We sell servo amplifiers to builders of small packaging and assembly machines. Many of their axes have little depth behind the machine wall, so they need a flat AC servo motor that turns a pulley or coupling directly. It bolts to a metal wall, starts and stops all day in both directions, and gets dust and splashes. Our amplifier limits its current and guards it against overload.

The motor will be made under contract. The maker has machining, press, winding, moulding and clean assembly shops, with regular suppliers of forgings, castings, gears, sheet metal, extrusions, rubber, magnets, bearings and electronics.

| Need | Target or limit |
|---|---|
| Volume; factory cost with cables | 30,000 a year; 55 USD |
| Output | 200 W at 3,000 rpm; 0.64 N m rated, 1.91 N m peak; 5,000 rpm top |
| Motor supply | 200 V three-phase, 2 A rated, 6 A peak |
| Position signal | 8,192 counts a turn, serial RS-485; 5 V, 200 mA; error within 0.1° |
| Machine face | 80 mm square; pilot 70 h7 × 3 mm; four M6 on a 90 mm circle |
| Shaft end | 14 h6, 30 mm from face; key 5 × 5 × 16 mm; M5 end thread |
| Shaft load | 245 N radial, 25 mm from face; 68 N axial, either way |
| Bearing life | 20,000 h at 3,000 rpm and full shaft load |
| Runout, face to shaft | 0.04 mm |
| Depth behind face | 90 mm |
| Shaft axis to top of cable side | 60 mm; other sides within the 80 mm square |
| Mass | 1.6 kg |
| Environment | 0 to 40 °C; IP55 except at the shaft |
| Cables | our four-way power and six-way signal plugs, 250 mm or more from the motor; 60 N pull |

The designer's answer:

**Ninety millimetres behind the wall**

Depth shapes this motor more than power does. The 80 mm face is given, so I can spend diameter to save length. Torque goes roughly with rotor diameter squared times length. A stator 72 mm across with a 36 mm rotor needs a stack of 18.2 mm. A slim 60 mm body would leave room for a rotor of about 27 mm, whose stack would be 18.2 × (36/27)² = 32 mm. That adds 14 mm to a motor I can otherwise close at 80 mm, and breaks the limit. So the motor is flat: an 8 mm flange, a 34.5 mm frame, a 5.7 mm rear bracket, and the encoder under a cover that ends 80 mm behind the face.

The stator has 12 teeth with one coil each, and the rotor has 8 poles. Short end turns suit a stack this thin. One-piece sheets would make a stiffer ring, but a winding needle would have to pass a slot mouth of 2.0 mm and keep a free lane between the coils. I split the stator into twelve stacks instead, wind each in the open with 78 turns of 0.475 mm wire, and join them by dovetails. Four coils in series use 20 m of wire, or about 1.9 ohms a phase.

I estimate 0.64 N m at 1.8 A and 2.0 N m at 6 A. At 5,000 rpm the winding should induce about 120 V between phases, which a 200 V amplifier can drive. Cogging repeats every 360/24 = 15°, so the magnets lie in two rows offset by half of that, 7.5°. All this needs a test bench.

**Getting 24 W out**

Rated copper loss, hot, is 3 × 1.8² × 1.9 × 1.3 = 24 W. The motor's sides and back have about 0.026 m². At 10 W/m²K in still air they would run 92 K above the room, so most of the heat has to leave through the flange into the machine wall. The housing is therefore aluminium, shrunk on the stator, and the coils are potted in heat-conducting epoxy. The epoxy also buries the connection board and its joints, so no live copper lies bare near the earthed bracket.

Iron would lose on mass too. The three housing pieces come to about 0.32 kg in aluminium, and iron would add some 0.5 kg to a motor of 1.4 kg.

The cost aim settles how they are made. Flange and bracket have pockets, bosses and steps, so they are die-cast in A380 and machined where they fit something. The frame has one outline from end to end, so it is sawn from a 6063 extrusion. That needs no draft, and the alloy conducts heat better than A380. Its recesses leave a radius of 6.3 mm round each mounting screw, where a 10 mm head needs 5.

**Holding the shaft**

The front bearing's centre is 5.4 mm behind the face and the rear one's 49.5 mm, a span of 44.1 mm. With 245 N acting 25 mm out, the front bearing carries 245 × 74.5/44.1 = 414 N and the rear 169 N. A wave washer adds 30 N of preload, so the front bearing sees up to 98 N of thrust and an equivalent load of up to 0.43 kN. A 6002 (5.6 kN) would last about (5.6/0.43)³ million turns, or 12,000 h. A 6202 (7.65 kN) gives 31,000 h, so I take that. At the rear a 6001 (5.1 kN) gives 150,000 h.

The front bearing locates the shaft both ways, between a collar and a circlip, and a steel plate clamps its outer ring in the flange. An internal circlip would be cheaper, but would leave end play. The rear bearing floats, so heat can lengthen the shaft freely.

The shaft is C45, turned and ground. Bending at the circlip groove is 245 × 25/(π × 14.3³/32) = 21 MPa, or 64 with a notch factor of three; C45 bears about 250. The rear bearing's load bends the front housing joint by 169 × 41.5 = 7.0 N m. Across 70 mm that is about 100 N of lift, little against some 4 kN of preload in each M4 tie screw.

The air gap is 0.5 mm. Each bracket's spigot and bearing seat are turned in one chucking, coaxial within 0.02 mm. The shrink opens the frame's seats, so both spigots are turned 0.05 mm over the bored size and still go in with a tap.

**Reading 8,192 counts**

One count is 0.044°. A magnetic chip on the shaft's end would be thinner and cheaper, but can err by several tenths of a degree without calibration. I use a glass disc with 2,048 lines, read in quadrature. Centred within 0.003 mm on an 11 mm track radius, it errs by 0.016°. A detector board lies under the disc, and a main board on two posts carries the emitter and the line driver. A moulded ring closes the space between them against dust.

**Seals and cables**

Sealed connectors on the body would cost more and put the plugs at the motor, so short cables leave through two moulded caps. Each cap squeezes a rubber grommet, whose foot seals the seat and whose bush seals the cable. Moulded feet stop the foot's squeeze at 1.15 mm of 1.5, or 23%. Liquid gasket seals the housing joints.

Rubber alone shouldn't hold a cable. A copper ring crimped on each jacket bears on a fork in its cap. At 3 MPa and friction 0.5, the encoder cable's ring holds π × 5 × 3 × 3 × 0.5 = 70 N, and the power cable's 90 N. The earth core is screwed to bare metal under the power cap, with slack so that it is strained last.

**Order of work**

The wound ring is closed and soldered to its board, the frame is shrunk on at 180 °C, the power cable is fitted, and the stator is tested and potted. The rotor is balanced by cuts in two brass plates and pressed into the front bearing. Then stator and bracket follow from the rear, and the tie screws close the housing. The encoder is built last, in clean air, with its cover off.

The encoder cable can be changed by opening cap and cover. The power leads are potted, so a damaged power cable means a new stator. I accept that for the sealing and the heat path.

**Check against the brief**

- Cost: not costed. A priced parts list must show the 55 USD. The extruded frame, die-cast brackets, separately wound teeth and plain cable outlets serve it.
- Output and motor supply: to be tested. Peak torque has only about 5% in hand; if short, the stack must grow.
- Position signal: 8,192 counts, met. Error (0.016° from centring, plus the disc's own), supply current (estimated under 150 mA) and optical contrast are to be tested.
- Machine face and shaft end: met as drawn: 80 mm square, pilot 70 × 3, circle 90; shaft 14 × 30, key 5 × 5 × 16, M5. Limits h7 and h6 must still be set.
- Shaft load and bearing life: met by calculation, 31,000 h of 20,000 at the worse bearing. Grease life is to be tested.
- Runout: not assured as toleranced. The final test must catch any motor over 0.04 mm. Seats within 0.02 mm in three pieces can put the rear bearing 0.03 mm off, or 0.03 × 80/44.1 = 0.054 mm at the face, a miss. They need 0.01 mm, and the frame's ends and the flange's faces a limit on squareness to the bores.
- Depth: met, 80 mm of 90. Cable side: met, 53.2 mm of 60, but the power cable heads for the wall 23 mm off, where a bend of three diameters takes 28 mm. Its cap must turn it aside. Other sides: met, 80 mm.
- Mass: met at the design figure of 1.4 kg, limit 1.6: housing 0.32, stator 0.43, rotor 0.33, rest under 0.3.
- Temperature and IP55: to be tested. The shaft has no oil seal. The wall area needed at 40 °C must be worked out.
- Cables: length met, about 300 mm each. Both plugs drawn must be matched to the buyer's. The 60 N pull is to be tested. If creep lowers the pressure to 2.5 MPa, friction holds the encoder cable to only 59 N, so its ring must be longer.

Two weak spots lie outside the targets. Rotor inertia is about 0.30 × 10⁻⁴ kg m², of which the brass plates add 0.06, so it isn't a low-inertia motor. The photodiode array's pin numbers must be checked against its data sheet before boards are ordered.

design.py (build123d, millimetres) builds the pieces and their assembly, and ends with product, the parts list, where each made piece names the folder of its shop programs. Its other words: bodies: what moves as one, the first standing still; joins: how the copies of a body hold; joints: a tree, each at 0 in the pose drawn; flexible: thin and springy; order: each copy with the way it comes from, and how far; show: about six seconds of the product at work; stands: false if it is held, hung or bolted down; mounted: what a wall, door or bench holds; part_of: the larger machine; in_place: wound, tied or threaded where it sits; carries: the load of its use; yearly: how many are made in a year; spec: the ratings, loads, sizes and flows of such a product; drives: what moves each axis; tools: tool points with their payload; harnesses: wires and cables with their ends, holds and runs, cut to length; tolerances: datums, sizes and fits that matter, by piece. Part 1 of 2:

FILE: design.py
"""Flat AC servo motor: 200 W, 200 V, 3000 rpm, 80 mm flange, 12 slots, 8 poles, optical serial encoder, two pigtails."""

import math
from functools import cache

from build123d import *


# Motor frame: z along the shaft, 0 at the flange's face; +y toward the cable outlets. Sizes named _Z are measured in it.
AXIS_HEIGHT = 56
STOCK = 0.5  # left on the castings for machining
LEAD_IN, EDGE_BREAK = 0.4, 0.3
TIGHT = 0.04  # interference on the shaft's knurl
JOURNAL_TIGHT = 0.005  # the middle of k5
SHRUNK = 0.09  # of the frame on the stator; 0.045 of it is lost at full heat
SPIGOT_TIGHT = 0.05  # over the frame's seats as bored; the shrink opens these by 0.03 to 0.04, which leaves a tap fit
COAXIAL, FACED = 0.02, 0.05  # the zone for seats that are cut in one chucking, and the band of a faced end, each way
CLEAR = {2: 2.4, 3: 3.4, 4: 4.5}  # clearance holes, ISO 273
PITCH = {2: 0.4, 3: 0.5, 4: 0.7, 5: 0.8}

# Front flange: the usual 80 mm servo face, pilot 70 h7 x 3, four holes for M6 on a 90 circle
FLANGE, FLANGE_T, FLANGE_R = 80, 8, 4.5
MOUNT_CIRCLE, MOUNT_HOLE = 90, 7
PILOT_D, PILOT_H = 70, 3
RECESS_D, RECESS_Z = 49, 2
SHAFT_HOLE = 23  # passes the circlip, and the sleeve that backs the bearing's inner ring as the shaft is pressed in
SPIGOT_D, SPIGOT_H = 71, 2.5
HUB_R, POCKET_R, POCKET_Z = 21, 33.2, -5
PLATE_SCREW_R, PLATE_SCREW_ANGLE = 20.4, 30
NEST_H, NEST_PLAY = 1.2, 0.15  # the recess that centres and clocks the bearing plate

# Frame and tie screws
FRAME, FRAME_L = 79.4, 34.5
LOBE, LOBE_R, FLUTE_R = 51, 1.5, 6.3  # width of each side, its edges, the recess behind a mounting hole
TIE_AT = (21.5, 35)
DOWEL_AT, DOWEL_D, DOWEL_L, DOWEL_OUT = (-21, 34), 3, 8, 3
REAR_SEAT_D, REAR_SEAT_H = 74.5, 1.5
WINDOW_W, WINDOW_L, WINDOW_Z = 10, 4.8, -38.5  # way for the leads
EARTH_AT, EARTH_ANGLE, LUG_T = (6.8, 7.4), 244, 0.8  # the earth screw under the power cap, in the cap's x and y
EARTH_PAD_D, EARTH_PAD_DEPTH = 7, 0.1  # its bare spot face
LOCK_WASHER = (3.1, 6.2, 0.8)  # DIN 127 B, M3
STATOR_PIN_D, STATOR_PIN_L, STATOR_PIN_Z, STATOR_PIN_R = 2, 6, -30, 35.7  # clocks the stator within 0.15 degrees; the power grommet covers it
LAND_W, LAND_Z, LAND_DEPTH = 43, (-39, -24), 0.2  # shallow lands beside the power outlet
MILLED_R = 2.2

# Rear bracket
SEAM_Z = -FLANGE_T - FRAME_L
EAR_T, BRACKET_T, DOME_R = 3.5, 5.7, 37.2  # the ears keep the tie screws' tips 1 behind the mounting face
CHANNEL_X = 16.5  # the raised way for the leads ends here, clear of a tie screw
ROOM_R, ROOM_H = 35.6, 3
BAY_R, BAY_Y = 19.8, 16.4  # a shallow bay in its wall, where the potted leads turn toward the window
TURRET_R, TURRET_Z = 17.5, -58.5
STEP_R, STEP_H = 21, 2.6  # centres the encoder cover
ENCODER_PILOT = 13
ENCODER_SCREW_R, ENCODER_SCREW_ANGLE, ENCODER_THREAD_L = 16, 18, 4.5  # outside the code disc, so that a driver passes it

# Bearings as bore, outside, width, outside of the inner ring
FRONT_BEARING, FRONT_BEARING_Z = (15, 35, 11, 21.4), -10.9  # 6202
REAR_BEARING, REAR_BEARING_Z = (12, 28, 8, 17.1), -53.5  # 6001
BALL_SHARE = 0.15  # a ball's radius, as a share of outside less bore
WAVE_OD, WAVE_ID, WAVE_T, WAVE_H = 27.6, 23, 0.3, 1.4  # 2.4 high when free, 30 N as fitted
PLATE_T, PLATE_OD, PLATE_ID, PLATE_EAR = 3, 39, 30, 3.2
PLATE_NIP = 0.2  # the outer ring, which may be 0.12 narrow, stands so far proud of its seat; the screws get 0.5 N m
CLIP_T, CLIP_B, CLIP_LUG, CLIP_LUG_W, CLIP_GAP, CLIP_HOLE = 1, 2.2, 3.6, 3.4, 3.3, 1.7  # DIN 471, 15 x 1
CLIP_GROOVE_D, CLIP_GROOVE_W = 14.3, 1.1  # it bears 2.7 kN of thrust toward the rear

# Four coils of 78 turns make a phase of 1.9 ohms. With the magnets at 80 C, 0.64 N m takes 1.8 A and loses 24 W in the copper,
# and 6 A gives 2.0 N m; 5000 rpm induces 120 V between phases. The heat leaves through frame and flange into the machine.
# Stator
TEETH, FIRST_TOOTH = 12, 15
STATOR_D, STATOR_BORE = 72, 37
SHEET, SHEETS = 0.35, 52
STACK = SHEET * SHEETS
STACK_FRONT_Z = -17.8
STACK_Z = STACK_FRONT_Z - STACK
TOOTH_W, SHOE_W, SHOE_X, YOKE_X = 5.6, 7.6, 20, 32
DOVETAIL_AT, DOVETAIL_D, DOVETAIL_PLAY = (34.6, 0.55), 1.2, 0.01  # a round tongue on one flank of the yoke, and its groove in the other
BACK_SLOT_W, BACK_SLOT_X = 2.4, 34.4  # in the back of each tooth, for the winder's chuck and the frame's pin
LINER, SADDLE_H, INNER_CHEEK_H, OUTER_CHEEK_H, PIN_BLOCK_H = 1, 1.2, 3.4, 5.1, 3.8
GATE_W, GATE_SUNK = 1.6, 0.5  # the insulator's gate lies in a pocket, so that its vestige passes the frame's pin
WIRE_D, LAY, LAYERS = 0.475, 0.52, (19, 19, 14, 14, 6, 6)  # bare wire, room for a turn, turns in each layer
PIN_D, PIN_L, PIN_TIP, PIN_DEPTH, PIN_AT, PIN_TIGHT = 1, 6, 0.2, 2.8, (33, 2), 0.01
RING_BOARD_OD, RING_BOARD_ID, RING_BOARD_T = 69, 44, 1
RING_BOARD_Z = STACK_Z - OUTER_CHEEK_H
NOTCH_W, NOTCH_Y = 9.6, 30
LEAD_PAD_R = 23.9
LEAD_D, LEAD_PITCH, LEAD_Z, LEAD_BEND_Y, LEAD_BEND_R = 1.3, 2.6, -43.2, 31.2, 3.6  # the phase leads lie side by side behind the board
RESIN_FRONT_Z, RESIN_REAR_Z, RESIN_GAP = -12.3, -44.7, 0.6  # its faces, and its gap to the bearing plate

# Rotor
POLES, ROW_SHIFT = 8, 7.5
ROTOR_D, BAND_T = 36, 0.3
CORE_FLAT, CORE_BORE, RIDGE_H = 14.5, 16, 0.6
STACKING_R, STACKING_HOLE = 11.2, 2
MAGNET_W, MAGNET_EDGE = 11.2, 1.25
BALANCE_D, BALANCE_T = 34, 3

# Shaft: end 14 h6 x 30 with a DIN 6885 key and an M5 centre hole
SHAFT_D, SHAFT_OUT = 14, 30
SHOULDER_Z = PILOT_H + 1  # a hub that is pushed home stops clear of the pilot
KEY_W, KEY_L, KEY_DEPTH, KEY_Z = 5, 16, 3, 20
END_THREAD_L = 8
COLLAR_D, NECK_D, TAIL_D, STUB_D = 20, 15, 9, 6
TAIL_Z, STUB_Z, STUB_THREAD_L = -60.5, -66.5, 7

# Encoder, built rearward from the bracket's turret; heights _H are above that face
ENCODER_R, BASE_T, RING_WALL = 20, 2.4, 1.2
POST_R, POST_D, POST_HOLE = 15.9, 4.6, 1.9
SENSOR_BOARD_T, SENSOR_BOARD_R, SENSOR_BOARD_Y, SENSOR_BOARD_X = 1, 18.2, -7.3, 14.5
# The 2048 lines are 33.7 um apart. Parallel light of 850 nm forms their image again 33.7 x 33.7 / 0.85 um = 1.34 mm behind the chrome:
# the air gap and the detector's window (0.4, worth 0.27 of air). A source of 0.05 behind a lens of f 4 blurs it by 17 um, which leaves 70% contrast.
SENSOR_H, OPTICAL_GAP = 0.9, 1.1
DISC_D, DISC_BORE, DISC_T, TRACK_R = 26, 9, 1, 11
DISC_H = BASE_T + SENSOR_BOARD_T + SENSOR_H + OPTICAL_GAP
EMITTER_D, EMITTER_RIM_D, EMITTER_H, LENS_D, LENS_H = 4.7, 5.4, 4.2, 4.2, 1.2  # TO-18 lens can
DISC_TRIM, BASE_TRIM = 0.1, 0.2  # how far disc and base can be shifted each way, to align them
HUB_FLANGE_D, HUB_FLANGE_T, HUB_SKIRT, HUB_CAP = 13, 1.5, 2.5, 2
PEG_AT, PEG_D = ((-11.5, -10), (5.6, -9.2)), 1.4
PEG_HOLE, RING_PLAY = 1.6, 0.2
HEADER_R, HEADER_ANGLE, HEADER_PITCH = 15.6, 308, 1.27
MAIN_BOARD_H, MAIN_BOARD_T = 13.4, 1.2
STRIP_W, STRIP_H, STRIP_DEEP, STRIP_TAIL, HEADER_PIN = 3.4, 4.3, 4, 2.3, 0.4  # socket strip between the boards
SOCKET_Y = 9.5  # mouth of the cable's socket

# Encoder cover
GASKET_T, GASKET_FITTED = 1.5, 1.15  # all three seals are of 50 Shore A, and squeezed by 23%
COVER_Z, COVER_END_Z = SEAM_Z - BRACKET_T - GASKET_FITTED, -80
COVER_R, COVER_WALL, COVER_DRAFT = 24.9, 1.8, 0.75
COVER_FILLET = COVER_WALL / 2  # inside, where its walls meet
COVER_SCREW_R, COVER_FLUTE_R, COVER_FOOT_T = 26.5, 3.3, 2.6
FOOT_RIM, FOOT_EAR, FOOT_STOP_D = 1.4, 4.8, 5.4
TOWER_W, TOWER_Y, SHOULDER = 23.6, 29, ((15.5, 19), (11.8, 24.5))
HATCH = (8, 8.4)  # passes the cable's plug
INSERT_D, INSERT_L = 3, 4

# Outlet caps: x toward the flange from the line of their screws, z up from their seat
POWER_CABLE_D, POWER_CAP_Z, POWER_SCREW_Y, POWER_SEAT_H, POWER_CABLE_H = 7, -36.1, 10.7, 3.6, 5.7
POWER_PLAN = [(-6.4, 14), (5.5, 14), (13.2, 10.5)]
POWER_H, POWER_NOSE_H, POWER_CREASE_X, POWER_SKIRT_H = 13.5, 12.6, 4.5, 3
POWER_NOSE_X, NOZZLE_WALL = 11, 1.2  # the front leans back to the roof, and a round nozzle stands out of it
POWER_TOP = (10.6, 7.4)  # half width of the roof, behind and before the screws
SIGNAL_CABLE_D, SIGNAL_CAP_Z, SIGNAL_SCREW_Y, SIGNAL_SEAT_H, SIGNAL_CABLE_H = 5.6, -73.5, 7.8, 5.5, 7.6
SIGNAL_H, SIGNAL_EXIT, SIGNAL_MOUTH = 13, 18, 12.2  # the mouth is turned aside, to pass the power cap
SIGNAL_FOOT = [(-6.5, 11.3, 1), (-6.5, -11.3, 1), (9, -11.3, 5), (14.5, -5.1, 1), (9.15, 11.3, 1.5)]
SIGNAL_BODY = [(-6.4, 7.9, 0.8), (-6.4, -7.9, 0.8), (7, -7.9, 0.8), (13.95, -3.8, 0.8), (10.15, 7.9, 0.8)]
SIGNAL_ASIDE = -0.9  # of the cable in that mouth
SHUT_OFF = 3.5  # degrees by which that mouth's sides lean, as the mould's halves shut on each other along them
SIGNAL_FLARE = SIGNAL_CABLE_H * math.tan(math.radians(SHUT_OFF))
POWER_LEAN, SIGNAL_LEAN = (7, 1), (12, 12)  # of each cable in its mouth: aside and upward
CAP_WALL, BUSH_WALL, BUSH_L, BUSH_SQUEEZE = 1.7, 1.6, 3.6, 0.35
SLEEVE_T = 0.3  # the shrink sleeve that eases each cable's first bend ends halfway into the bush, which seals on the jacket behind it
BUNG_H, BUNG_SQUEEZE = 1.2, 0.15  # the power grommet also plugs the frame's window
# A copper ring is crimped into each jacket, and bears on a fork in the cap. With 3 MPa on the jacket and friction 0.5 it holds
# 90 N on the power cable and 70 N on the encoder cable, before the bulge behind it counts
CRIMP_L, CRIMP_WALL, CRIMP_BITE = 3, 1.2, 0.3
POWER_FORK, SIGNAL_FORK, FORK_PLAY, FORK_REACH = 3.5, 4.3, 0.1, 2.5  # behind the middle of the bush; round the cable; below its axis

# The pigtails as they lie: x along the shaft, y away from the outlets, z above the axis.
# The end of each sleeve has its place, bearing and rise; a plug has its place, heading and row.
POWER_LIE = [(19, -43, 7), (43, -37, 6), (65, -27, 1), (85, -13, -7), (101, 3, -15), (115, 22, -24), (127, 43, -30), (139, 64, -32)]
SIGNAL_LIE = [(-4, -45, 21), (19, -42, 19), (41, -37, 15), (62, -30, 9), (82, -20, 3), (101, -9, -4), (118, 5, -12), (133, 21, -19), (146, 38, -26)]
POWER_MARKS = {"relief": ((-5, -45.5, 3.5), 2, 16), "sleeve": ((154, 84, -28), 64, 10), "neck": ((171, 117, -20.5), 62, 12)}
SIGNAL_MARKS = {"relief": ((-27, -45.5, 21), -4, 8), "sleeve": ((155, 58, -33), 72, -17)}
POWER_PLUG_LIE = ((183, 142, -14.5), (16, 22, 3.5), (5, -2, -18.5))
SIGNAL_PLUG_LIE = ((162, 84, -40), (14, 32, -7), (7, -5, -9))

AXIS = Location(Plane((0, 0, AXIS_HEIGHT), x_dir=(0, 0, 1), z_dir=(1, 0, 0)))
BASE = (Align.CENTER, Align.CENTER, Align.MIN)
TOP = (Align.CENTER, Align.CENTER, Align.MAX)


def polar(r, angle):
    return r * math.cos(math.radians(angle)), r * math.sin(math.radians(angle))


def around(points, count):
    """Corners (x, y[, radius]) repeated evenly round the origin."""
    turns = [polar(1, 360 * k / count) for k in range(count)]
    return [(round(x * c - y * s, 6), round(x * s + y * c, 6), *rest) for c, s in turns for x, y, *rest in points]


def both_sides(points):
    """Corners on the +y side, completed by their mirror image."""
    return [*points, *[(x, -y, *rest) for x, y, *rest in reversed(points)]]


def outline(points, plane=Plane.XY):
    """A face through corners (x, y[, radius])."""
    if sum(a[0] * b[1] - a[1] * b[0] for a, b in zip(points, [*points[1:], points[0]])) < 0:
        points = points[::-1]
    with BuildSketch(plane) as sketch:
        Polygon(*[p[:2] for p in points], align=None)
        for x, y, radius in (p for p in points if len(p) == 3):
            fillet(sketch.vertices().sort_by_distance((x, y, 0))[0], radius)
    return sketch.sketch


def section(points):
    """A half section (r, z[, radius]) to revolve about z."""
    return outline(points, Plane.XZ)


def level(z):
    return Plane.XY.offset(z)


def tapered(points, z0, z1, draft):
    """The outline at z0, and again at z1 drawn in by the draft: two sections to loft."""
    corners = [Vector(p[:2]) for p in points]
    sense = math.copysign(1, sum(a.cross(b).Z for a, b in zip(corners, corners[1:] + corners[:1])))
    inset, narrow = sense * abs(z1 - z0) * math.tan(math.radians(draft)), []
    for k, p in enumerate(corners):
        m, n = (Vector(0, 0, 1).cross(side).normalized() for side in (p - corners[k - 1], corners[(k + 1) % len(corners)] - p))
        q = p + (m + n) * (inset / (1 + m.dot(n)))
        narrow.append((q.X, q.Y, *points[k][2:]))
    return [outline(points, level(z0)), outline(narrow, level(z1))]


def edges_at(shape, z):
    return [e for e in shape.edges() if all(abs((e @ t).Z - z) < 1e-4 for t in (0, 0.4, 1))]


def frame_corners(size=FRAME, lobe=LOBE):
    return around([(size / 2, lobe / 2, LOBE_R), (lobe / 2, lobe / 2, FLUTE_R), (lobe / 2, size / 2, LOBE_R)], 4)


TIES = around([TIE_AT], 4)
MOUNTS = around([polar(MOUNT_CIRCLE / 2, 45)], 4)
PLATE_SCREWS = around([polar(PLATE_SCREW_R, PLATE_SCREW_ANGLE)], 4)
COVER_SCREWS = around([polar(COVER_SCREW_R, 45)], 4)
BASE_SCREWS = around([polar(ENCODER_SCREW_R, ENCODER_SCREW_ANGLE)], 2)  # as seen from the rear
ENCODER_SCREWS = [(-x, y) for x, y in BASE_SCREWS]
POSTS = around([(POST_R, 0)], 2)
SINK_D = 6.8  # takes the head of ISO 10642 M3


# ---------------------------------------------------------------- housing

HUB_Z = FRONT_BEARING_Z + PLATE_NIP
NEST_Z = HUB_Z - NEST_H
LIP_Z = FRONT_BEARING_Z + FRONT_BEARING[2]
SPIGOT_R = (SPIGOT_D + SPIGOT_TIGHT) / 2
SPIGOT_Z = -FLANGE_T - SPIGOT_H
FRONT_SEAT_R = FRONT_BEARING[1] / 2
# Turned contours (r, z). The lip behind the seat is relieved, so that it touches the outer ring only.
FLANGE_BORE = [(FRONT_SEAT_R + LEAD_IN + NEST_H, NEST_Z), (FRONT_SEAT_R, HUB_Z + LEAD_IN), (FRONT_SEAT_R, LIP_Z), (15, LIP_Z), (14.5, LIP_Z + 0.5),
               (SHAFT_HOLE / 2, LIP_Z + 0.5), (SHAFT_HOLE / 2, RECESS_Z + 1)]
FLANGE_SPIGOT = [(SPIGOT_R - LEAD_IN, SPIGOT_Z), (SPIGOT_R, SPIGOT_Z + LEAD_IN), (SPIGOT_R, -FLANGE_T)]
FLANGE_PILOT = [(PILOT_D / 2 - LEAD_IN, PILOT_H), (PILOT_D / 2, PILOT_H - LEAD_IN), (PILOT_D / 2, 0)]
FLANGE_RECESS = [(RECESS_D / 2 + EDGE_BREAK, PILOT_H), (RECESS_D / 2, PILOT_H - EDGE_BREAK), (RECESS_D / 2, RECESS_Z),
                 (SHAFT_HOLE / 2 + EDGE_BREAK, RECESS_Z), (SHAFT_HOLE / 2 - EDGE_BREAK, RECESS_Z - 2 * EDGE_BREAK)]
MOUNT_MOUTH_R, TIE_MOUTH_R = MOUNT_HOLE / 2 + EDGE_BREAK, 2 + EDGE_BREAK
SWING_R = 58  # clears the corners


@cache
def flange_casting():
    """The front flange as it leaves the die, which parts at its face."""
    back = -FLANGE_T - STOCK
    with BuildPart() as pockets:  # eight pockets between ribs
        with BuildSketch(level(POCKET_Z)) as plan:
            Circle(POCKET_R - 0.5)
            Circle(HUB_R + 0.5, mode=Mode.SUBTRACT)
            with Locations(*PLATE_SCREWS):
                Circle(5, mode=Mode.SUBTRACT)
            with PolarLocations(27, 8, PLATE_SCREW_ANGLE):
                Rectangle(16, 3, mode=Mode.SUBTRACT)
            fillet(plan.vertices(), 1.5)
        extrude(amount=14, dir=(0, 0, -1), taper=-3)
        fillet(edges_at(pockets, POCKET_Z), 1)
    with BuildPart() as casting:
        with BuildSketch(level(STOCK)):
            RectangleRounded(FLANGE, FLANGE, FLANGE_R)
        extrude(amount=back - STOCK, taper=1.5)
        fillet(edges_at(casting, back), 1.2)
        revolve(section([(0, 0), (38, 0), (38, STOCK), (PILOT_D / 2 + STOCK + 0.15, STOCK, 0.8), (PILOT_D / 2 + STOCK, PILOT_H), (RECESS_D / 2 - STOCK, PILOT_H),
                         (RECESS_D / 2 - STOCK - 0.6, RECESS_Z + STOCK, 0.8), (0, RECESS_Z + STOCK)]), Axis.Z)
        revolve(section([(0, -FLANGE_T), (0, NEST_Z - STOCK), (24.6, NEST_Z - STOCK), (27, back - 0.5, 1), (31, back - 0.5, 1), (32.2, SPIGOT_Z - STOCK),
                         (SPIGOT_R + STOCK, SPIGOT_Z - STOCK), (SPIGOT_R + STOCK + 0.15, back, 0.8), (38, back), (38, -FLANGE_T)]), Axis.Z)
        add(pockets.part, mode=Mode.SUBTRACT)
        revolve(section([(0, NEST_Z - STOCK), (FRONT_SEAT_R - 0.25, NEST_Z - STOCK), (FRONT_SEAT_R - 0.85, LIP_Z - 0.3, 0.8), (15, LIP_Z - 0.3), (14, LIP_Z + 0.2),
                         (SHAFT_HOLE / 2 - 0.4, LIP_Z + 0.2), (SHAFT_HOLE / 2 - 0.7, RECESS_Z + STOCK), (0, RECESS_Z + STOCK)]), Axis.Z, mode=Mode.SUBTRACT)
        with Locations(*[(x, y, back) for x, y in MOUNTS]):
            Cone(3.2, 2.7, STOCK - back, align=BASE, mode=Mode.SUBTRACT)
    return casting.part


def make_front_flange():
    with BuildPart() as flange:
        add(flange_casting())
        revolve(section([(0, -20), (SWING_R, -20), (SWING_R, -FLANGE_T), *FLANGE_SPIGOT[::-1], (28, SPIGOT_Z), (28, NEST_Z), *FLANGE_BORE, (0, RECESS_Z + 1)]),
                Axis.Z, mode=Mode.SUBTRACT)
        revolve(section([(PILOT_D / 2 - LEAD_IN, 5), *FLANGE_PILOT, (SWING_R, 0), (SWING_R, 5)]), Axis.Z, mode=Mode.SUBTRACT)
        revolve(section([(0, PILOT_H), *FLANGE_RECESS, (0, FLANGE_RECESS[-1][1])]), Axis.Z, mode=Mode.SUBTRACT)
        chamfer([e for e in edges_at(flange, 0) if (e @ 0).length > FLANGE / 2], EDGE_BREAK)
        with BuildSketch(level(NEST_Z)):
            add(plate_outline(NEST_PLAY))
        extrude(amount=NEST_H, mode=Mode.SUBTRACT)
        chamfer(flange.faces().sort_by(Axis.Z)[0].inner_wires()[0].edges(), EDGE_BREAK)
        with Locations(Pos(), Pos(0, 0, -FLANGE_T) * Rot(180, 0, 0)), Locations(*MOUNTS):
            CounterSinkHole(MOUNT_HOLE / 2, MOUNT_MOUTH_R, counter_sink_angle=90)
        with Locations(*TIES):
            CounterSinkHole(2, TIE_MOUTH_R, counter_sink_angle=90)  # M4
        with Locations(*[(x, y, RECESS_Z) for x, y in PLATE_SCREWS]):
            CounterSinkHole(CLEAR[3] / 2, SINK_D / 2, counter_sink_angle=90)
        with Locations((*DOWEL_AT, -FLANGE_T)):
            Cylinder(DOWEL_D / 2 + 0.05, DOWEL_OUT + 0.5, align=BASE, mode=Mode.SUBTRACT)
    return flange.part


REAR_SEAT_DEPTH = REAR_SEAT_H + 0.2
FRAME_BORE = [(REAR_SEAT_D / 2 + 0.3, -FRAME_L), (REAR_SEAT_D / 2, 0.3 - FRAME_L), (REAR_SEAT_D / 2, REAR_SEAT_DEPTH - FRAME_L),
              (STATOR_D / 2 + 0.3, REAR_SEAT_DEPTH - FRAME_L), (STATOR_D / 2, REAR_SEAT_DEPTH + 0.3 - FRAME_L),
              (STATOR_D / 2, STACK_FRONT_Z + FLANGE_T), (SPIGOT_D / 2, STACK_FRONT_Z + FLANGE_T), (SPIGOT_D / 2, -LEAD_IN), (SPIGOT_D / 2 + LEAD_IN, 0)]
LAND_X = (POWER_PLAN[0][1] + 0.5, LAND_W / 2)
EARTH_HOLE = (POWER_CAP_Z + EARTH_AT[0], EARTH_AT[1])  # z and x on the outlet side
STATOR_PIN_AT = (STATOR_PIN_Z, -polar(STATOR_PIN_R, FIRST_TOOTH)[1])


def make_frame():
    """An extrusion, bored to a shoulder for the stator and shrunk on it at 180 C, where it has 0.18 of play. Its front face is at z = 0."""
    with BuildPart() as frame:
        extrude(outline(frame_corners()), amount=-FRAME_L)
        revolve(section([(0, -FRAME_L), *FRAME_BORE, (0, 0)]), Axis.Z, mode=Mode.SUBTRACT)
        with Locations(*TIES):
            Hole(CLEAR[4] / 2)
        with Locations((*DOWEL_AT, 0), (*DOWEL_AT, -FRAME_L)):
            Cylinder(DOWEL_D / 2, 2 * (DOWEL_L - DOWEL_OUT + 0.5), mode=Mode.SUBTRACT)
        top = Plane((0, FRAME / 2, FLANGE_T), x_dir=(0, 0, 1), z_dir=(0, 1, 0))
        with BuildSketch(top):
            with Locations((WINDOW_Z, 0)):
                RectangleRounded(WINDOW_L, WINDOW_W, MILLED_R)
        extrude(amount=-8, mode=Mode.SUBTRACT)
        with BuildSketch(top):
            with Locations(*[(sum(LAND_Z) / 2, side * sum(LAND_X) / 2) for side in (1, -1)]):
                RectangleRounded(LAND_Z[1] - LAND_Z[0], LAND_X[1] - LAND_X[0], MILLED_R)
        extrude(amount=-LAND_DEPTH, mode=Mode.SUBTRACT)
        with BuildSketch(top):
            with Locations((POWER_CAP_Z, POWER_SCREW_Y), (POWER_CAP_Z, -POWER_SCREW_Y)):
                Circle(1)  # M2
            with Locations(EARTH_HOLE):
                Circle(1.5)  # M3
            with Locations(STATOR_PIN_AT):
                Circle(STATOR_PIN_D / 2)
        extrude(amount=-8, mode=Mode.SUBTRACT)
        with BuildSketch(top):
            with Locations(EARTH_HOLE):
                Circle(EARTH_PAD_D / 2)
        extrude(amount=-EARTH_PAD_DEPTH, mode=Mode.SUBTRACT)
    return frame.part


# The rear bracket's own z is 0 at the seam with the frame.
REAR_SEAT_R = REAR_BEARING[1] / 2
REAR_SPIGOT_R = (REAR_SEAT_D + SPIGOT_TIGHT) / 2
SPRING_FLOOR = REAR_BEARING_Z - WAVE_H - SEAM_Z
TURRET_END = TURRET_Z - SEAM_Z
BRACKET_BORE = [(REAR_SEAT_R + LEAD_IN, -ROOM_H), (REAR_SEAT_R, -ROOM_H - LEAD_IN), (REAR_SEAT_R, SPRING_FLOOR), (ENCODER_PILOT / 2, SPRING_FLOOR),
                (ENCODER_PILOT / 2, TURRET_END + LEAD_IN), (ENCODER_PILOT / 2 + LEAD_IN, TURRET_END)]
BRACKET_SPIGOT = [(REAR_SPIGOT_R - 0.3, REAR_SEAT_H), (REAR_SPIGOT_R, REAR_SEAT_H - 0.3), (REAR_SPIGOT_R, 0)]
BRACKET_ROOM = [(0, REAR_SEAT_H + STOCK), (ROOM_R + 0.2, REAR_SEAT_H + STOCK), (ROOM_R - 0.25, -ROOM_H, 1.5), (REAR_SEAT_R - 0.3, -ROOM_H),
                (REAR_SEAT_R - 0.85, SPRING_FLOOR + STOCK, 0.8), (ENCODER_PILOT / 2 - 0.4, SPRING_FLOOR + STOCK), (ENCODER_PILOT / 2 - 0.8, TURRET_END - STOCK),
                (0, TURRET_END - STOCK)]  # as cast
COVER_BOSS_R, COVER_BOSS_H = 3, 2


def bracket_room():
    """What the die's core forms."""
    with BuildPart() as bay:
        revolve(section([(0, REAR_SEAT_H + STOCK), (BAY_R + 0.2, REAR_SEAT_H + STOCK), (BAY_R - 0.25, -ROOM_H, 1.2), (0, -ROOM_H)]), Axis.Z)
        split(bisect_by=Plane.XZ.offset(-BAY_R / 2), keep=Keep.BOTTOM)
    with BuildPart() as room:
        revolve(section(BRACKET_ROOM), Axis.Z)
        with Locations((0, BAY_Y)):
            add(bay.part)
    return room.part


@cache
def bracket_casting():
    """The rear bracket as it leaves the die, which parts at the seam."""
    with BuildPart() as casting:
        extrude(outline(frame_corners(), level(STOCK)), amount=-EAR_T - STOCK, taper=2.5)
        fillet(edges_at(casting, -EAR_T), 0.5)
        with BuildPart() as dome:
            with BuildSketch(level(-1)) as plan:
                Circle(DOME_R + 0.2)
                add(outline([(0.25 - LOBE / 2, 20), (CHANNEL_X, 20), (CHANNEL_X, FRAME / 2 - 0.25), (0.25 - LOBE / 2, FRAME / 2 - 0.25)]))
                fillet(plan.vertices().filter_by(lambda v: v.Y > 20), LOBE_R)
            extrude(amount=1 - BRACKET_T, taper=2.5)
            fillet(edges_at(dome, -BRACKET_T), 0.7)
        revolve(section([(0, 0), (38.5, 0), (38.5, STOCK), (REAR_SPIGOT_R + STOCK + 0.1, STOCK, 0.6), (REAR_SPIGOT_R + STOCK, REAR_SEAT_H + STOCK), (0, REAR_SEAT_H + STOCK)]), Axis.Z)
        revolve(section([(0, -ROOM_H), (STEP_R + 1, -ROOM_H), (STEP_R + 1, -BRACKET_T), (STEP_R, -BRACKET_T, 0.5), (STEP_R - 0.15, -BRACKET_T - STEP_H, 0.5),
                         (TURRET_R, -BRACKET_T - STEP_H, 1), (TURRET_R - 0.3, TURRET_END - STOCK), (0, TURRET_END - STOCK)]), Axis.Z)
        with Locations(*[(x, y, TURRET_END - STOCK) for x, y in ENCODER_SCREWS]):
            Cone(2.6, 2.95, 9, align=BASE)  # bosses for the encoder's screws
        add(bracket_room(), mode=Mode.SUBTRACT)
        with Locations(*[(x, y, -ROOM_H) for x, y in COVER_SCREWS]):
            Cone(COVER_BOSS_R + 0.3, COVER_BOSS_R, COVER_BOSS_H, align=BASE)
    return casting.part


def make_rear_bracket():
    with BuildPart() as bracket:
        add(bracket_casting())
        revolve(section([(30, 5), (30, REAR_SEAT_H), *BRACKET_SPIGOT, (SWING_R, 0), (SWING_R, 5)]), Axis.Z, mode=Mode.SUBTRACT)
        revolve(section([(0, -ROOM_H), *BRACKET_BORE, (25, TURRET_END), (25, TURRET_END - 2), (0, TURRET_END - 2)]), Axis.Z, mode=Mode.SUBTRACT)
        with Locations(*TIES):
            Hole(CLEAR[4] / 2)
        with Locations(*COVER_SCREWS):
            Hole(1.5)  # M3
        with Locations(*[(x, y, TURRET_END) for x, y in ENCODER_SCREWS]):
            Cylinder(1, ENCODER_THREAD_L + 1, align=BASE, mode=Mode.SUBTRACT)  # M2
        with Locations(DOWEL_AT):
            Cylinder(DOWEL_D / 2 + 0.05, DOWEL_OUT + 0.5, align=TOP, mode=Mode.SUBTRACT)
    return bracket.part


@cache
def plate_outline(grow=0.0):
    rim = PLATE_OD / 2 + grow
    with BuildSketch() as plan:
        Circle(rim)
        with Locations(*PLATE_SCREWS):
            Circle(PLATE_EAR + grow)
        fillet([v for v in plan.vertices() if abs(math.hypot(v.X, v.Y) - rim) < 0.01 and abs(v.Y) > 0.01], 2 - grow)
    return plan.sketch


def make_bearing_plate():
    """Clamps the front bearing's outer ring in the flange; its ears lie between the coils."""
    with BuildPart() as plate:
        extrude(plate_outline(), amount=PLATE_T)
        Hole(PLATE_ID / 2)
        with Locations(*PLATE_SCREWS):
            Hole(1.5)  # M3
    return plate.part


# ---------------------------------------------------------------- stator (a tooth lies along +x, with the motor's axis at the origin)

HALF_PITCH = 180 / TEETH


@cache
def segment_outline():
    rim, flank = (STATOR_D + SHRUNK) / 2, math.tan(math.radians(HALF_PITCH))
    tip = math.sqrt(STATOR_BORE**2 - SHOE_W**2) / 2
    with BuildSketch() as plan:
        add(outline(both_sides([(tip - 1, SHOE_W / 2), (SHOE_X, SHOE_W / 2, 0.3), (SHOE_X, TOOTH_W / 2, 0.3), (YOKE_X, TOOTH_W / 2, 0.3),
                                (YOKE_X, YOKE_X * flank), (rim + 1, (rim + 1) * flank)])))
        Circle(rim, mode=Mode.INTERSECT)
        Circle(STATOR_BORE / 2, mode=Mode.SUBTRACT)
    return plan.sketch


def make_stator_lamination():
    """The twelve wound stacks slide into each other's dovetails, and a collet closes the ring on a mandrel before the board is soldered on."""
    tongue, groove = (Rot(0, 0, side * HALF_PITCH) * Pos(*DOVETAIL_AT) for side in (1, -1))
    with BuildPart() as sheet:
        with BuildSketch() as plan:
            add(segment_outline())
            for place, radius, mode in ((tongue, DOVETAIL_D / 2, Mode.ADD), (groove, DOVETAIL_D / 2 + DOVETAIL_PLAY, Mode.SUBTRACT)):
                with Locations(place * Rot(0, 0, -90)):
                    Circle(radius, mode=mode)
                fillet(plan.vertices().sort_by_distance(place.position)[:2], 0.18)
            with Locations((BACK_SLOT_X + 2, 0)):
                RectangleRounded(4, BACK_SLOT_W, 0.2, mode=Mode.SUBTRACT)
        extrude(amount=SHEET)
    return sheet.part


COIL_X = (SHOE_X + LINER + 0.05, YOKE_X - LINER - 0.05)
BOBBIN_W, SADDLE_R = TOOTH_W + 0.1 + 2 * LINER, 1.1
SKIRT_L = STACK / 2 - 0.1
CHEEKS = (5.1, 8.1)  # half widths at the shoe and at the yoke
PIN_BLOCK_X = PIN_AT[0] + 1.4
GATE_X = PIN_BLOCK_X - GATE_SUNK


def make_tooth_insulator():
    """Sits on one end of a stack (z = 0) and lines both slots to half their length."""
    inner, outer, flank = SHOE_X + 0.05, YOKE_X - 0.05, TOOTH_W / 2 + 0.05
    liner = [(inner, CHEEKS[0]), (COIL_X[0], CHEEKS[0]), (COIL_X[0], BOBBIN_W / 2), (COIL_X[1], BOBBIN_W / 2), (COIL_X[1], CHEEKS[1]), (outer, CHEEKS[1]),
             (outer, flank, 0.4), (inner, flank, 0.4)]
    with BuildPart() as insulator:
        extrude(outline([(-BOBBIN_W / 2, 0), (BOBBIN_W / 2, 0), (BOBBIN_W / 2, SADDLE_H, SADDLE_R), (-BOBBIN_W / 2, SADDLE_H, SADDLE_R)],
                        Plane.YZ.offset(inner + 0.4)), amount=outer - inner - 0.8)
        with BuildPart() as cheek:
            extrude(outline(both_sides([(inner, CHEEKS[0]), (COIL_X[0], CHEEKS[0])])), amount=INNER_CHEEK_H, taper=0.6)
            fillet([e for e in edges_at(cheek, INNER_CHEEK_H) if e.length < 2], 2.5)
        loft(tapered(both_sides([(COIL_X[1], CHEEKS[1]), (outer + 0.5, CHEEKS[1]), (outer + 0.5, PIN_AT[1] + 1.6, 0.4), (PIN_BLOCK_X, PIN_AT[1] + 1.6, 1.2)]),
                     0, OUTER_CHEEK_H, 0.6), ruled=True)
        extrude(outline([(-3.9, PIN_BLOCK_H), (3.9, PIN_BLOCK_H), (4.3, 6), (-4.3, 6)], Plane.YZ), amount=STATOR_D / 2, mode=Mode.SUBTRACT)  # the wire's ends pass under the board
        loft(tapered(both_sides([(COIL_X[1] - 1, 3.2), (COIL_X[1] + LAY + 0.05, 3.2)]), SADDLE_H, OUTER_CHEEK_H, -1), ruled=True, mode=Mode.SUBTRACT)  # groove for its start
        loft(tapered(both_sides([(GATE_X, GATE_W / 2 + 0.15, 0.25), (GATE_X + 1, GATE_W / 2 + 0.8)]), 0, OUTER_CHEEK_H, -1), ruled=True, mode=Mode.SUBTRACT)  # gate pocket
        for side in (1, -1):
            loft(tapered([(x, side * y, *r) for x, y, *r in liner], 0, -SKIRT_L, 0.55), ruled=True)
        with Locations(*[(PIN_AT[0], side * PIN_AT[1], PIN_BLOCK_H) for side in (1, -1)]):
            Cylinder((PIN_D - PIN_TIGHT) / 2, PIN_DEPTH, align=TOP, mode=Mode.SUBTRACT)
    return insulator.part


TAIL_Y = PIN_AT[1] - (PIN_D + WIRE_D) / 2
TAIL_H = STACK / 2 + SADDLE_H + (len(LAYERS) - 0.5) * LAY
TAIL_X = (COIL_X[1] + LAY / 2, PIN_AT[0] + 0.8)  # the groove in which the start of the wire rises, and its end beside the pin


def winding(slack=0.0):
    """The layers of a coil, without their window; the upper ones are shorter, as the slot narrows toward the shoe."""
    with BuildPart() as layers:
        for k in range(2, len(LAYERS) + 1, 2):
            build = k * LAY + slack
            with BuildSketch(Plane.YZ.offset(COIL_X[1])):
                RectangleRounded(BOBBIN_W + 2 * build, STACK + 2 * (SADDLE_H + build), SADDLE_R + build)
            extrude(amount=-LAYERS[k - 1] * LAY - slack)
    return layers.part


def make_coil():
    """The winding of one tooth, with both ends led to the pins; the middle of the stack is at z = 0."""
    with BuildPart() as coil:
        add(winding())
        with BuildSketch(Plane.YZ):
            RectangleRounded(BOBBIN_W, STACK + 2 * SADDLE_H, SADDLE_R)
        extrude(amount=STATOR_D / 2, mode=Mode.SUBTRACT)
        with BuildSketch(Plane.YZ.offset(TAIL_X[1])):
            with Locations((TAIL_Y, -TAIL_H), (-TAIL_Y, -TAIL_H)):
                Circle(WIRE_D / 2)
        extrude(amount=COIL_X[1] - TAIL_X[1])
        with Locations((TAIL_X[0] - 0.05, -TAIL_Y, WIRE_D / 2 - TAIL_H + 0.05)):
            Cylinder(WIRE_D / 2, (len(LAYERS) - 1.2) * LAY, align=BASE)
    return coil.part


def make_coil_pin():
    with BuildPart() as pin:
        Cylinder(PIN_D / 2, PIN_L, align=BASE)
        chamfer(pin.edges().filter_by(GeomType.CIRCLE), PIN_TIP)
    return pin.part


@cache
def ring_board_outline():
    with BuildSketch() as plan:
        Circle(RING_BOARD_OD / 2)
        Circle(RING_BOARD_ID / 2, mode=Mode.SUBTRACT)
        with Locations((0, NOTCH_Y + 5)):
            RectangleRounded(NOTCH_W, 10, 1, mode=Mode.SUBTRACT)
    return plan.sketch


TOOTH_ANGLES = [FIRST_TOOTH + 360 * k / TEETH for k in range(TEETH)]
PIN_R, PIN_ANGLE = math.hypot(*PIN_AT), math.degrees(math.atan2(PIN_AT[1], PIN_AT[0]))
PIN_HOLE, LEAD_HOLE = 1.2, 1.2
LEAD_ANGLES = [90 + k * (FIRST_TOOTH - PIN_ANGLE) for k in (1, 0, -1)]  # U, V, W, with 2.7 between their pads
LEAD_PADS = [polar(LEAD_PAD_R, a) for a in LEAD_ANGLES]
COIL_PINS = [polar(PIN_R, a + side * PIN_ANGLE) for a in TOOTH_ANGLES for side in (-1, 1)]
PIN_FOOT_Z = STACK_Z - PIN_BLOCK_H + PIN_DEPTH


def make_connection_board():
    """Joins the twelve coils in star."""
    with BuildPart() as board:
        extrude(ring_board_outline(), amount=RING_BOARD_T)
        with Locations(*COIL_PINS):
            Hole(PIN_HOLE / 2)
        with Locations(*LEAD_PADS):
            Hole(LEAD_HOLE / 2)
    return board.part


def lead_way(k):
    """Phase lead k runs from its pad along the back of the board, and in an S through the board's notch to its hole in the power grommet."""
    pad, rise = Vector(*LEAD_PADS[k], LEAD_Z), WINDOW_Z - LEAD_Z
    heading = (Vector((k - 1) * LEAD_PITCH, FRAME / 2 - BUNG_H, LEAD_Z) - pad).normalized()
    start, run = (LEAD_BEND_Y - pad.Y) / heading.Y, math.sqrt(4 * LEAD_BEND_R * rise - rise**2)
    with BuildLine(Plane(pad, x_dir=heading, z_dir=heading.cross(Vector(0, 0, 1)))) as lead:
        Line((0, 0), (start, 0))
        RadiusArc((start, 0), (start + run / 2, rise / 2), -LEAD_BEND_R)
        RadiusArc((start + run / 2, rise / 2), (start + run, rise), LEAD_BEND_R)
        Line((start + run, rise), (start + run + 2, rise))
    return lead.wire()


LEAD_WAYS = [lead_way(k) for k in range(3)]


def make_stator_resin():
    """Buries the coils, the connection board and all its joints, so that no live copper lies bare. The leads are soldered and tested first.
    It is poured under vacuum between a mandrel, which seals in the frame's front seat, and a lid in the rear seat; the dowel holes clock both.
    The power grommet shuts the window, and the three screws on the outlet side shut their own holes."""
    reach, seat_z, bore = STACK / 2 + OUTER_CHEEK_H, SEAM_Z + REAR_SEAT_DEPTH, STATOR_BORE / 2 + 0.2
    with BuildPart() as tooth:
        add(winding(0.05))
        extrude(segment_outline(), amount=STACK / 2, both=True)  # the slot in its back and the gate pockets at its ends are drawn empty
        for x0, x1, half, height in ((SHOE_X - 0.05, COIL_X[0] + 0.15, CHEEKS[0], STACK / 2 + INNER_CHEEK_H), (COIL_X[1] - 0.05, YOKE_X + 0.5, CHEEKS[1], reach),
                                     (YOKE_X, PIN_AT[0] + 1.5, PIN_AT[1] + 1.6, reach)):
            extrude(outline(both_sides([(x0, half + 0.05), (x1, half + 0.05)])), amount=height + 0.05, both=True)
    with BuildPart() as hump:
        revolve(section([(BAY_R - 3, seat_z), (BAY_R - 0.2, seat_z), (BAY_R - 0.55, RESIN_REAR_Z + 0.5, 0.5), (BAY_R - 3, RESIN_REAR_Z + 0.5)]), Axis.Z)
        split(bisect_by=Plane.XZ.offset(-BAY_R / 2), keep=Keep.BOTTOM)
    with BuildPart() as resin:
        revolve(section([(bore, RESIN_REAR_Z), (bore, RESIN_FRONT_Z), (SPIGOT_D / 2, RESIN_FRONT_Z), (SPIGOT_D / 2, STACK_Z + 1), (STATOR_D / 2, STACK_Z + 1),
                         (STATOR_D / 2, seat_z), (ROOM_R - 0.25, seat_z), (ROOM_R - 0.6, RESIN_REAR_Z, 1)]), Axis.Z)
        with Locations((0, BAY_Y)):
            add(hump.part)
        with BuildSketch(Plane.XZ.offset(BUNG_H - FRAME / 2)):
            with Locations((0, WINDOW_Z)):
                RectangleRounded(WINDOW_W, WINDOW_L, MILLED_R)
        extrude(amount=3.5)
        with BuildSketch(level(FRONT_BEARING_Z - PLATE_T - RESIN_GAP)):
            add(plate_outline(RESIN_GAP))
        extrude(amount=2 * PLATE_T, mode=Mode.SUBTRACT)
        with Locations(*[(x, y, SEAM_Z - ROOM_H) for x, y in COVER_SCREWS]):
            Cone(COVER_BOSS_R + 0.9, COVER_BOSS_R + 0.5, COVER_BOSS_H + 0.4, align=BASE, mode=Mode.SUBTRACT)
        with Locations((0, 0, STACK_Z + STACK / 2)), PolarLocations(0, TEETH, FIRST_TOOTH):
            add(tooth.part, mode=Mode.SUBTRACT)
        with BuildSketch(level(RING_BOARD_Z)):
            add(ring_board_outline())
        extrude(amount=-RING_BOARD_T, mode=Mode.SUBTRACT)
        with Locations(*[(x, y, PIN_FOOT_Z) for x, y in COIL_PINS]):
            Cylinder(PIN_D / 2, PIN_L, align=TOP, mode=Mode.SUBTRACT)
        with Locations(*[(x, y, LEAD_Z - 1) for x, y in LEAD_PADS]):
            Cylinder(1.4, 2.5, align=BASE, mode=Mode.SUBTRACT)  # solder joints
        for lead in LEAD_WAYS:  # the room of each lead is drawn a little wide
            with BuildSketch(Plane(lead @ 0, x_dir=(0, 0, 1), z_dir=lead % 0)):
                Circle(LEAD_D / 2 + 0.25)
            sweep(path=lead, mode=Mode.SUBTRACT)
    return resin.part


# ---------------------------------------------------------------- rotor

CORE_SEAT_Z = (STACK_Z - BALANCE_T - 0.5, STACK_FRONT_Z + BALANCE_T)
REAR_SHOULDER_Z = REAR_BEARING_Z + REAR_BEARING[2]
# Steps (diameter, end toward the tip, shoulder), from each tip to the collar
FRONT_STEPS = [(SHAFT_D, SHAFT_OUT, SHOULDER_Z), (FRONT_BEARING[0] + JOURNAL_TIGHT, SHOULDER_Z, FRONT_BEARING_Z), (COLLAR_D, FRONT_BEARING_Z, CORE_SEAT_Z[1])]
REAR_STEPS = [(STUB_D - 0.01, STUB_Z, TAIL_Z), (TAIL_D, TAIL_Z, REAR_BEARING_Z - 0.5), (REAR_BEARING[0] + JOURNAL_TIGHT, REAR_BEARING_Z - 0.5, REAR_SHOULDER_Z),
              (NECK_D, REAR_SHOULDER_Z, CORE_SEAT_Z[0]), (CORE_BORE + TIGHT, *CORE_SEAT_Z)]
CLIP_GROOVE_Z = LIP_Z + CLIP_T - CLIP_GROOVE_W  # its front flank holds the circlip against the bearing


def stepped(steps):
    """The contour (r, z) of a row of shaft steps, each with its lead-in."""
    return [p for d, a, b in steps for p in ((d / 2 - LEAD_IN / 2, a), (d / 2, a + math.copysign(LEAD_IN, b - a)), (d / 2, b))]


def make_shaft():
    with BuildPart() as shaft:
        revolve(section([(0, SHAFT_OUT), *stepped(FRONT_STEPS), *stepped(REAR_STEPS)[::-1], (0, STUB_Z)]), Axis.Z)
        with BuildSketch(Plane.XZ):
            with Locations((CLIP_GROOVE_D / 2, CLIP_GROOVE_Z)):
                Rectangle(1, CLIP_GROOVE_W, align=Align.MIN)
        revolve(axis=Axis.Z, mode=Mode.SUBTRACT)
        with Locations((0, 0, SHAFT_OUT)):
            CounterSinkHole(2.5, 3, END_THREAD_L + 2, counter_sink_angle=90)  # M5
        with Locations(Pos(0, 0, STUB_Z) * Rot(180, 0, 0)):
            CounterSinkHole(1.5, 1.8, STUB_THREAD_L + 1.5, counter_sink_angle=90)  # M3
        with BuildSketch(Plane.YZ.offset(SHAFT_D / 2 - KEY_DEPTH)):
            with Locations((0, KEY_Z)):
                SlotOverall(KEY_L, KEY_W, rotation=90)
        extrude(amount=KEY_W, mode=Mode.SUBTRACT)
    return shaft.part


def core_corners():
    """Eight flats, with a ridge between them that places the magnets."""
    half = MAGNET_W / 2 + 0.05
    return around([(CORE_FLAT + RIDGE_H, -half), (CORE_FLAT, -half), (CORE_FLAT, half), (CORE_FLAT + RIDGE_H, half)], POLES)


STACKING_HOLES = around([polar(STACKING_R, ROW_SHIFT / 2)], 2)


def make_rotor_lamination():
    """The sheets are stacked on a fixture's arbor and two pins, and baked into one core, which is pressed on whole.
    The pin holes lie half the rows' shift off a pole, so that turning the second half of the sheets over gives that shift."""
    with BuildPart() as sheet:
        extrude(outline(core_corners()), amount=SHEET)
        Hole(CORE_BORE / 2)
        with Locations(*STACKING_HOLES):
            Hole(STACKING_HOLE / 2)
    return sheet.part


def make_magnet():
    edge = CORE_FLAT + MAGNET_EDGE
    with BuildPart() as magnet:
        with BuildSketch():
            with BuildLine():
                Polyline((edge, MAGNET_W / 2), (CORE_FLAT, MAGNET_W / 2), (CORE_FLAT, -MAGNET_W / 2), (edge, -MAGNET_W / 2))
                ThreePointArc((edge, -MAGNET_W / 2), (ROTOR_D / 2 - BAND_T, 0), (edge, MAGNET_W / 2))
            make_face()
        extrude(amount=STACK / 2)
    return magnet.part


def washer(bore, outside, thickness):
    with BuildPart() as ring:
        Cylinder(outside / 2, thickness, align=BASE)
        Hole(bore / 2)
    return ring.part


def make_magnet_band():
    return washer(ROTOR_D - 2 * BAND_T, ROTOR_D, STACK)


def make_balance_plate():
    return washer(CORE_BORE, BALANCE_D, BALANCE_T)


def make_bearing_inner(bore, outside, width, split):
    with BuildPart() as ring:
        revolve(section([(bore / 2, 0, 0.5), (split / 2, 0), (split / 2, width), (bore / 2, width, 0.5)]), Axis.Z)
        with Locations((0, 0, width / 2)):
            Torus((bore + outside) / 4, BALL_SHARE * (outside - bore) + 0.03, mode=Mode.SUBTRACT)
    return ring.part


def make_bearing_outer(bore, outside, width, split):
    """The outer ring with both seals and the row of balls, which runs in the inner ring's groove."""
    lip, land = split / 2 + 0.05, outside / 2 - 0.14 * (outside - bore)
    with BuildPart() as ring:
        revolve(section([(lip, 0.3), (land, 0.3), (land, 0), (outside / 2, 0, 0.5), (outside / 2, width, 0.5), (land, width), (land, width - 0.3), (lip, width - 0.3)]), Axis.Z)
        with Locations((0, 0, width / 2)):
            Torus((bore + outside) / 4, BALL_SHARE * (outside - bore))
    return ring.part


def make_wave_washer():
    rise, turns = (WAVE_H - WAVE_T) / 2, range(0, 360, 10)
    rims = [Edge.make_spline([(*polar(d / 2, a), rise + polar(rise, 3 * a)[0]) for a in turns], periodic=True) for d in (WAVE_ID, WAVE_OD)]
    with BuildPart() as spring:
        extrude(Face.make_surface_from_curves(*rims), amount=WAVE_T, dir=(0, 0, 1))
    return spring.part

def make_circlip():
    """As it sits in its groove, with the gap at -y."""
    inner, across = CLIP_GROOVE_D / 2, (CLIP_GAP + CLIP_LUG_W) / 2
    down = math.sqrt((inner + CLIP_LUG - CLIP_HOLE) ** 2 - across**2)
    with BuildPart() as ring:
        with BuildSketch() as flat:
            with Locations((0, 0.2 * CLIP_B)):
                Circle(inner + 0.8 * CLIP_B)
            with Locations((-across, -0.6 * inner), (across, -0.6 * inner)):
                Rectangle(CLIP_LUG_W, inner + CLIP_LUG, align=(Align.CENTER, Align.MAX))
            Circle(inner + CLIP_LUG, mode=Mode.INTERSECT)
            Circle(inner, mode=Mode.SUBTRACT)
            Rectangle(CLIP_GAP, inner + 2 * CLIP_LUG, align=(Align.CENTER, Align.MAX), mode=Mode.SUBTRACT)
            fillet(flat.vertices(), 0.15 * CLIP_B)
            with Locations((-across, -down), (across, -down)):
                Circle(CLIP_HOLE / 2, mode=Mode.SUBTRACT)
        extrude(amount=CLIP_T)
    return ring.part


def make_key():
    with BuildPart() as key:
        with BuildSketch():
            SlotOverall(KEY_L, KEY_W)
        extrude(amount=KEY_W)
        chamfer(edges_at(key, 0) + edges_at(key, KEY_W), 0.3)
    return key.part


# ---------------------------------------------------------------- encoder

HEADER_PLACE = Pos(*polar(HEADER_R, HEADER_ANGLE)) * Rot(0, 0, HEADER_ANGLE)
HEADER_PINS = [((col - 0.5) * HEADER_PITCH, (2 - row) * HEADER_PITCH) for row in range(5) for col in range(2)]
HEADER_HOLES = [tuple((HEADER_PLACE * Pos(*p)).position)[:2] for p in HEADER_PINS]
HEADER_NETS = ["+5V", "GND", "CU", "CV", "CW", "Z", "B", "A", "LED", "GND"]
HEADER_HOLE, LED_HOLE, LED_PITCH = 0.65, 0.8, 2.54
LED_HOLES = [(side * LED_PITCH / 2, -TRACK_R) for side in (1, -1)]
REBATE_H, BASE_SPIGOT_H, BASE_BORE = 1, 2, TAIL_D + 1
KEYWAY_AT, KEYWAY_W = (0, ENCODER_R - RING_WALL), 4  # a notch in the base clocks the dust ring


def make_encoder_base():
    """Carries the detector board on two pegs and the main board on two posts; its pilot finds the bracket's bore.
    Once the disc is on, a fixture with its own lamp shifts it until the detector's signals are at their best, within 0.02, and its screws are driven."""
    seat, pilot = ENCODER_R - RING_WALL - RING_PLAY, ENCODER_PILOT / 2 - BASE_TRIM
    with BuildPart() as base:
        revolve(section([(BASE_BORE / 2, -BASE_SPIGOT_H), (pilot - LEAD_IN, -BASE_SPIGOT_H), (pilot, LEAD_IN - BASE_SPIGOT_H), (pilot, 0), (ENCODER_R, 0),
                         (ENCODER_R - 0.05, BASE_T - REBATE_H), (seat, BASE_T - REBATE_H), (seat - 0.1, BASE_T), (BASE_BORE / 2 + 0.1, BASE_T)]), Axis.Z)
        with Locations(*[(x, y, BASE_T) for x, y in POSTS]):
            Cone(POST_D / 2 + 0.15, POST_D / 2, MAIN_BOARD_H - BASE_T, align=BASE)
        with Locations(*[(x, y, MAIN_BOARD_H) for x, y in POSTS]):
            Cone(POST_HOLE / 2 - 0.07, POST_HOLE / 2, 7, align=TOP, mode=Mode.SUBTRACT)
        with Locations(*[(x, y, BASE_T) for x, y in PEG_AT]):
            Cone(PEG_D / 2, PEG_D / 2 - 0.05, SENSOR_BOARD_T + 0.3, align=BASE)
        with Locations(*BASE_SCREWS):
            Hole(1 + BASE_TRIM)  # for M2
        with BuildSketch(level(BASE_T)):
            with Locations(HEADER_PLACE):
                RectangleRounded(3, 7, 0.5)  # room for the header's solder joints
            with Locations(KEYWAY_AT):
                Rectangle(KEYWAY_W + 2 * RING_PLAY, 2.6)
        extrude(amount=-REBATE_H, mode=Mode.SUBTRACT)
    return base.part


RING_H = MAIN_BOARD_H - BASE_T + REBATE_H - RING_PLAY
POCKET_H = 4.5


def make_dust_ring():
    """Bonded under the main board, it laps the base against dust and holds the emitter over the disc's tracks. Its top is at z = 0."""
    with BuildPart() as ring:
        revolve(section([(ENCODER_R - RING_WALL, -RING_H), (ENCODER_R - 0.05, -RING_H), (ENCODER_R + 0.1, 0), (ENCODER_R - RING_WALL - 0.15, 0)]), Axis.Z)
        with BuildSketch():
            with Locations((0, -TRACK_R)):
                Circle(EMITTER_RIM_D / 2 + 1.2)
            with Locations((1.6, -TRACK_R - 5), (-1.6, -TRACK_R - 5)):
                Rectangle(1.2, 6.4)
        extrude(amount=-POCKET_H)
        with BuildSketch():
            with Locations(KEYWAY_AT):
                Rectangle(KEYWAY_W + 0.25, 1.9)
        extrude(amount=-RING_H, taper=0.6)
        with Locations((0, -TRACK_R, 0)):
            CounterBoreHole(EMITTER_D / 2 + 0.05, EMITTER_RIM_D / 2 + 0.15, 1.5)
    return ring.part


HUB_TOP = TURRET_Z - STUB_Z + HUB_CAP - DISC_H
HUB_SPIGOT_R = DISC_BORE / 2 - DISC_TRIM
HUB_OUTSIDE = [(HUB_SPIGOT_R - 0.3, HUB_TOP), (HUB_SPIGOT_R, HUB_TOP - 0.3), (HUB_SPIGOT_R, 0), (HUB_FLANGE_D / 2, 0),
               (HUB_FLANGE_D / 2, -HUB_FLANGE_T), (DISC_BORE / 2 + 0.5, -HUB_SKIRT)]
HUB_BORE = [(STUB_D / 2 + 0.3, -HUB_SKIRT), (STUB_D / 2, 0.3 - HUB_SKIRT), (STUB_D / 2, HUB_TOP - HUB_CAP), (CLEAR[3] / 2, HUB_TOP - HUB_CAP)]


def make_disc_hub():
    """The disc lies on z = 0. The hub is screwed to the shaft first; its screw holds 0.35 N m, against 0.01 N m at the fastest start."""
    with BuildPart() as hub:
        revolve(section([*HUB_OUTSIDE, *HUB_BORE, (CLEAR[3] / 2, HUB_TOP)]), Axis.Z)
    return hub.part


def make_code_disc():
    """Laid chrome down in UV adhesive on the fitted hub, and turned to the poles while direct current holds the rotor. Under a microscope its track
    is then pushed true to the turning shaft within 0.003, which is 1 arcmin or a third of a count, and the adhesive is cured through the glass."""
    with BuildPart() as disc:
        add(washer(DISC_BORE, DISC_D, DISC_T))
        chamfer(disc.edges().filter_by(GeomType.CIRCLE), 0.2)
    return disc.part


@cache
def detector_board_outline():
    with BuildSketch() as plan:
        Circle(SENSOR_BOARD_R)
        with Locations((0, SENSOR_BOARD_Y)):
            Rectangle(2 * SENSOR_BOARD_X, ENCODER_R, align=(Align.CENTER, Align.MAX), mode=Mode.INTERSECT)
        fillet(plan.vertices(), 1)
    return plan.sketch


def make_detector_board():
    with BuildPart() as board:
        extrude(detector_board_outline(), amount=SENSOR_BOARD_T)
        with Locations(*PEG_AT):
            Hole(PEG_HOLE / 2)
        with Locations(*HEADER_HOLES):
            Hole(HEADER_HOLE / 2)
    return board.part


def make_main_board():
    with BuildPart() as board:
        Cylinder(ENCODER_R, MAIN_BOARD_T, align=BASE)
        with Locations(*POSTS):
            Hole(CLEAR[2] / 2)
        with Locations(*HEADER_HOLES):
            Hole(HEADER_HOLE / 2)
        with Locations(*LED_HOLES):
            Hole(LED_HOLE / 2)
    return board.part


def make_board_header():
    """A stacking header with two spacers; it stands on the detector board at z = 0."""
    body, tail, tip = 5.5, 1.5, 3
    with BuildPart() as header:
        with Locations((0, 0, 0), (0, 0, body - 1.5)):
            Box(STRIP_W, 5 * HEADER_PITCH, 1.5, align=BASE)
        with Locations(*[(x, y, -tail) for x, y in HEADER_PINS]):
            Box(HEADER_PIN, HEADER_PIN, tail + body + tip, align=BASE)
    return header.part


def make_board_socket():
    """Hangs under the main board at z = 0, so that this unplugs; its contacts are drawn closed on the pins."""
    with BuildPart() as socket:
        Box(STRIP_W, 5 * HEADER_PITCH, STRIP_H, align=TOP)
        with Locations(*HEADER_PINS):
            Box(0.25, HEADER_PIN, STRIP_TAIL, align=BASE)
        with Locations(*[(x, y, -STRIP_H) for x, y in HEADER_PINS]):
            Box(HEADER_PIN, HEADER_PIN, STRIP_DEEP, align=BASE, mode=Mode.SUBTRACT)
    return socket.part


def make_emitter():
    """A point source at the focus of the lens that closes its can: its rim on z = 0, its leads below."""
    sphere = (LENS_D**2 / 4 + LENS_H**2) / (2 * LENS_H)
    with BuildPart() as lamp:
        with BuildSketch(Plane.XZ):
            with BuildLine():
                Polyline((0, EMITTER_H + LENS_H), (0, 0), (EMITTER_RIM_D / 2, 0), (EMITTER_RIM_D / 2, 0.4), (EMITTER_D / 2, 0.4), (EMITTER_D / 2, EMITTER_H),
                         (LENS_D / 2, EMITTER_H))
                RadiusArc((LENS_D / 2, EMITTER_H), (0, EMITTER_H + LENS_H), -sphere)
            make_face()
        revolve(axis=Axis.Z)
        with GridLocations(LED_PITCH, 1, 2, 1):
            Cylinder(0.23, 2.6, align=TOP)
    return lamp.part


# ---------------------------------------------------------------- cover and cable outlets

COVER_L = COVER_Z - COVER_END_Z
HATCH_Z = SIGNAL_CAP_Z - COVER_Z
GASKET_HOLE = FOOT_STOP_D + 0.3
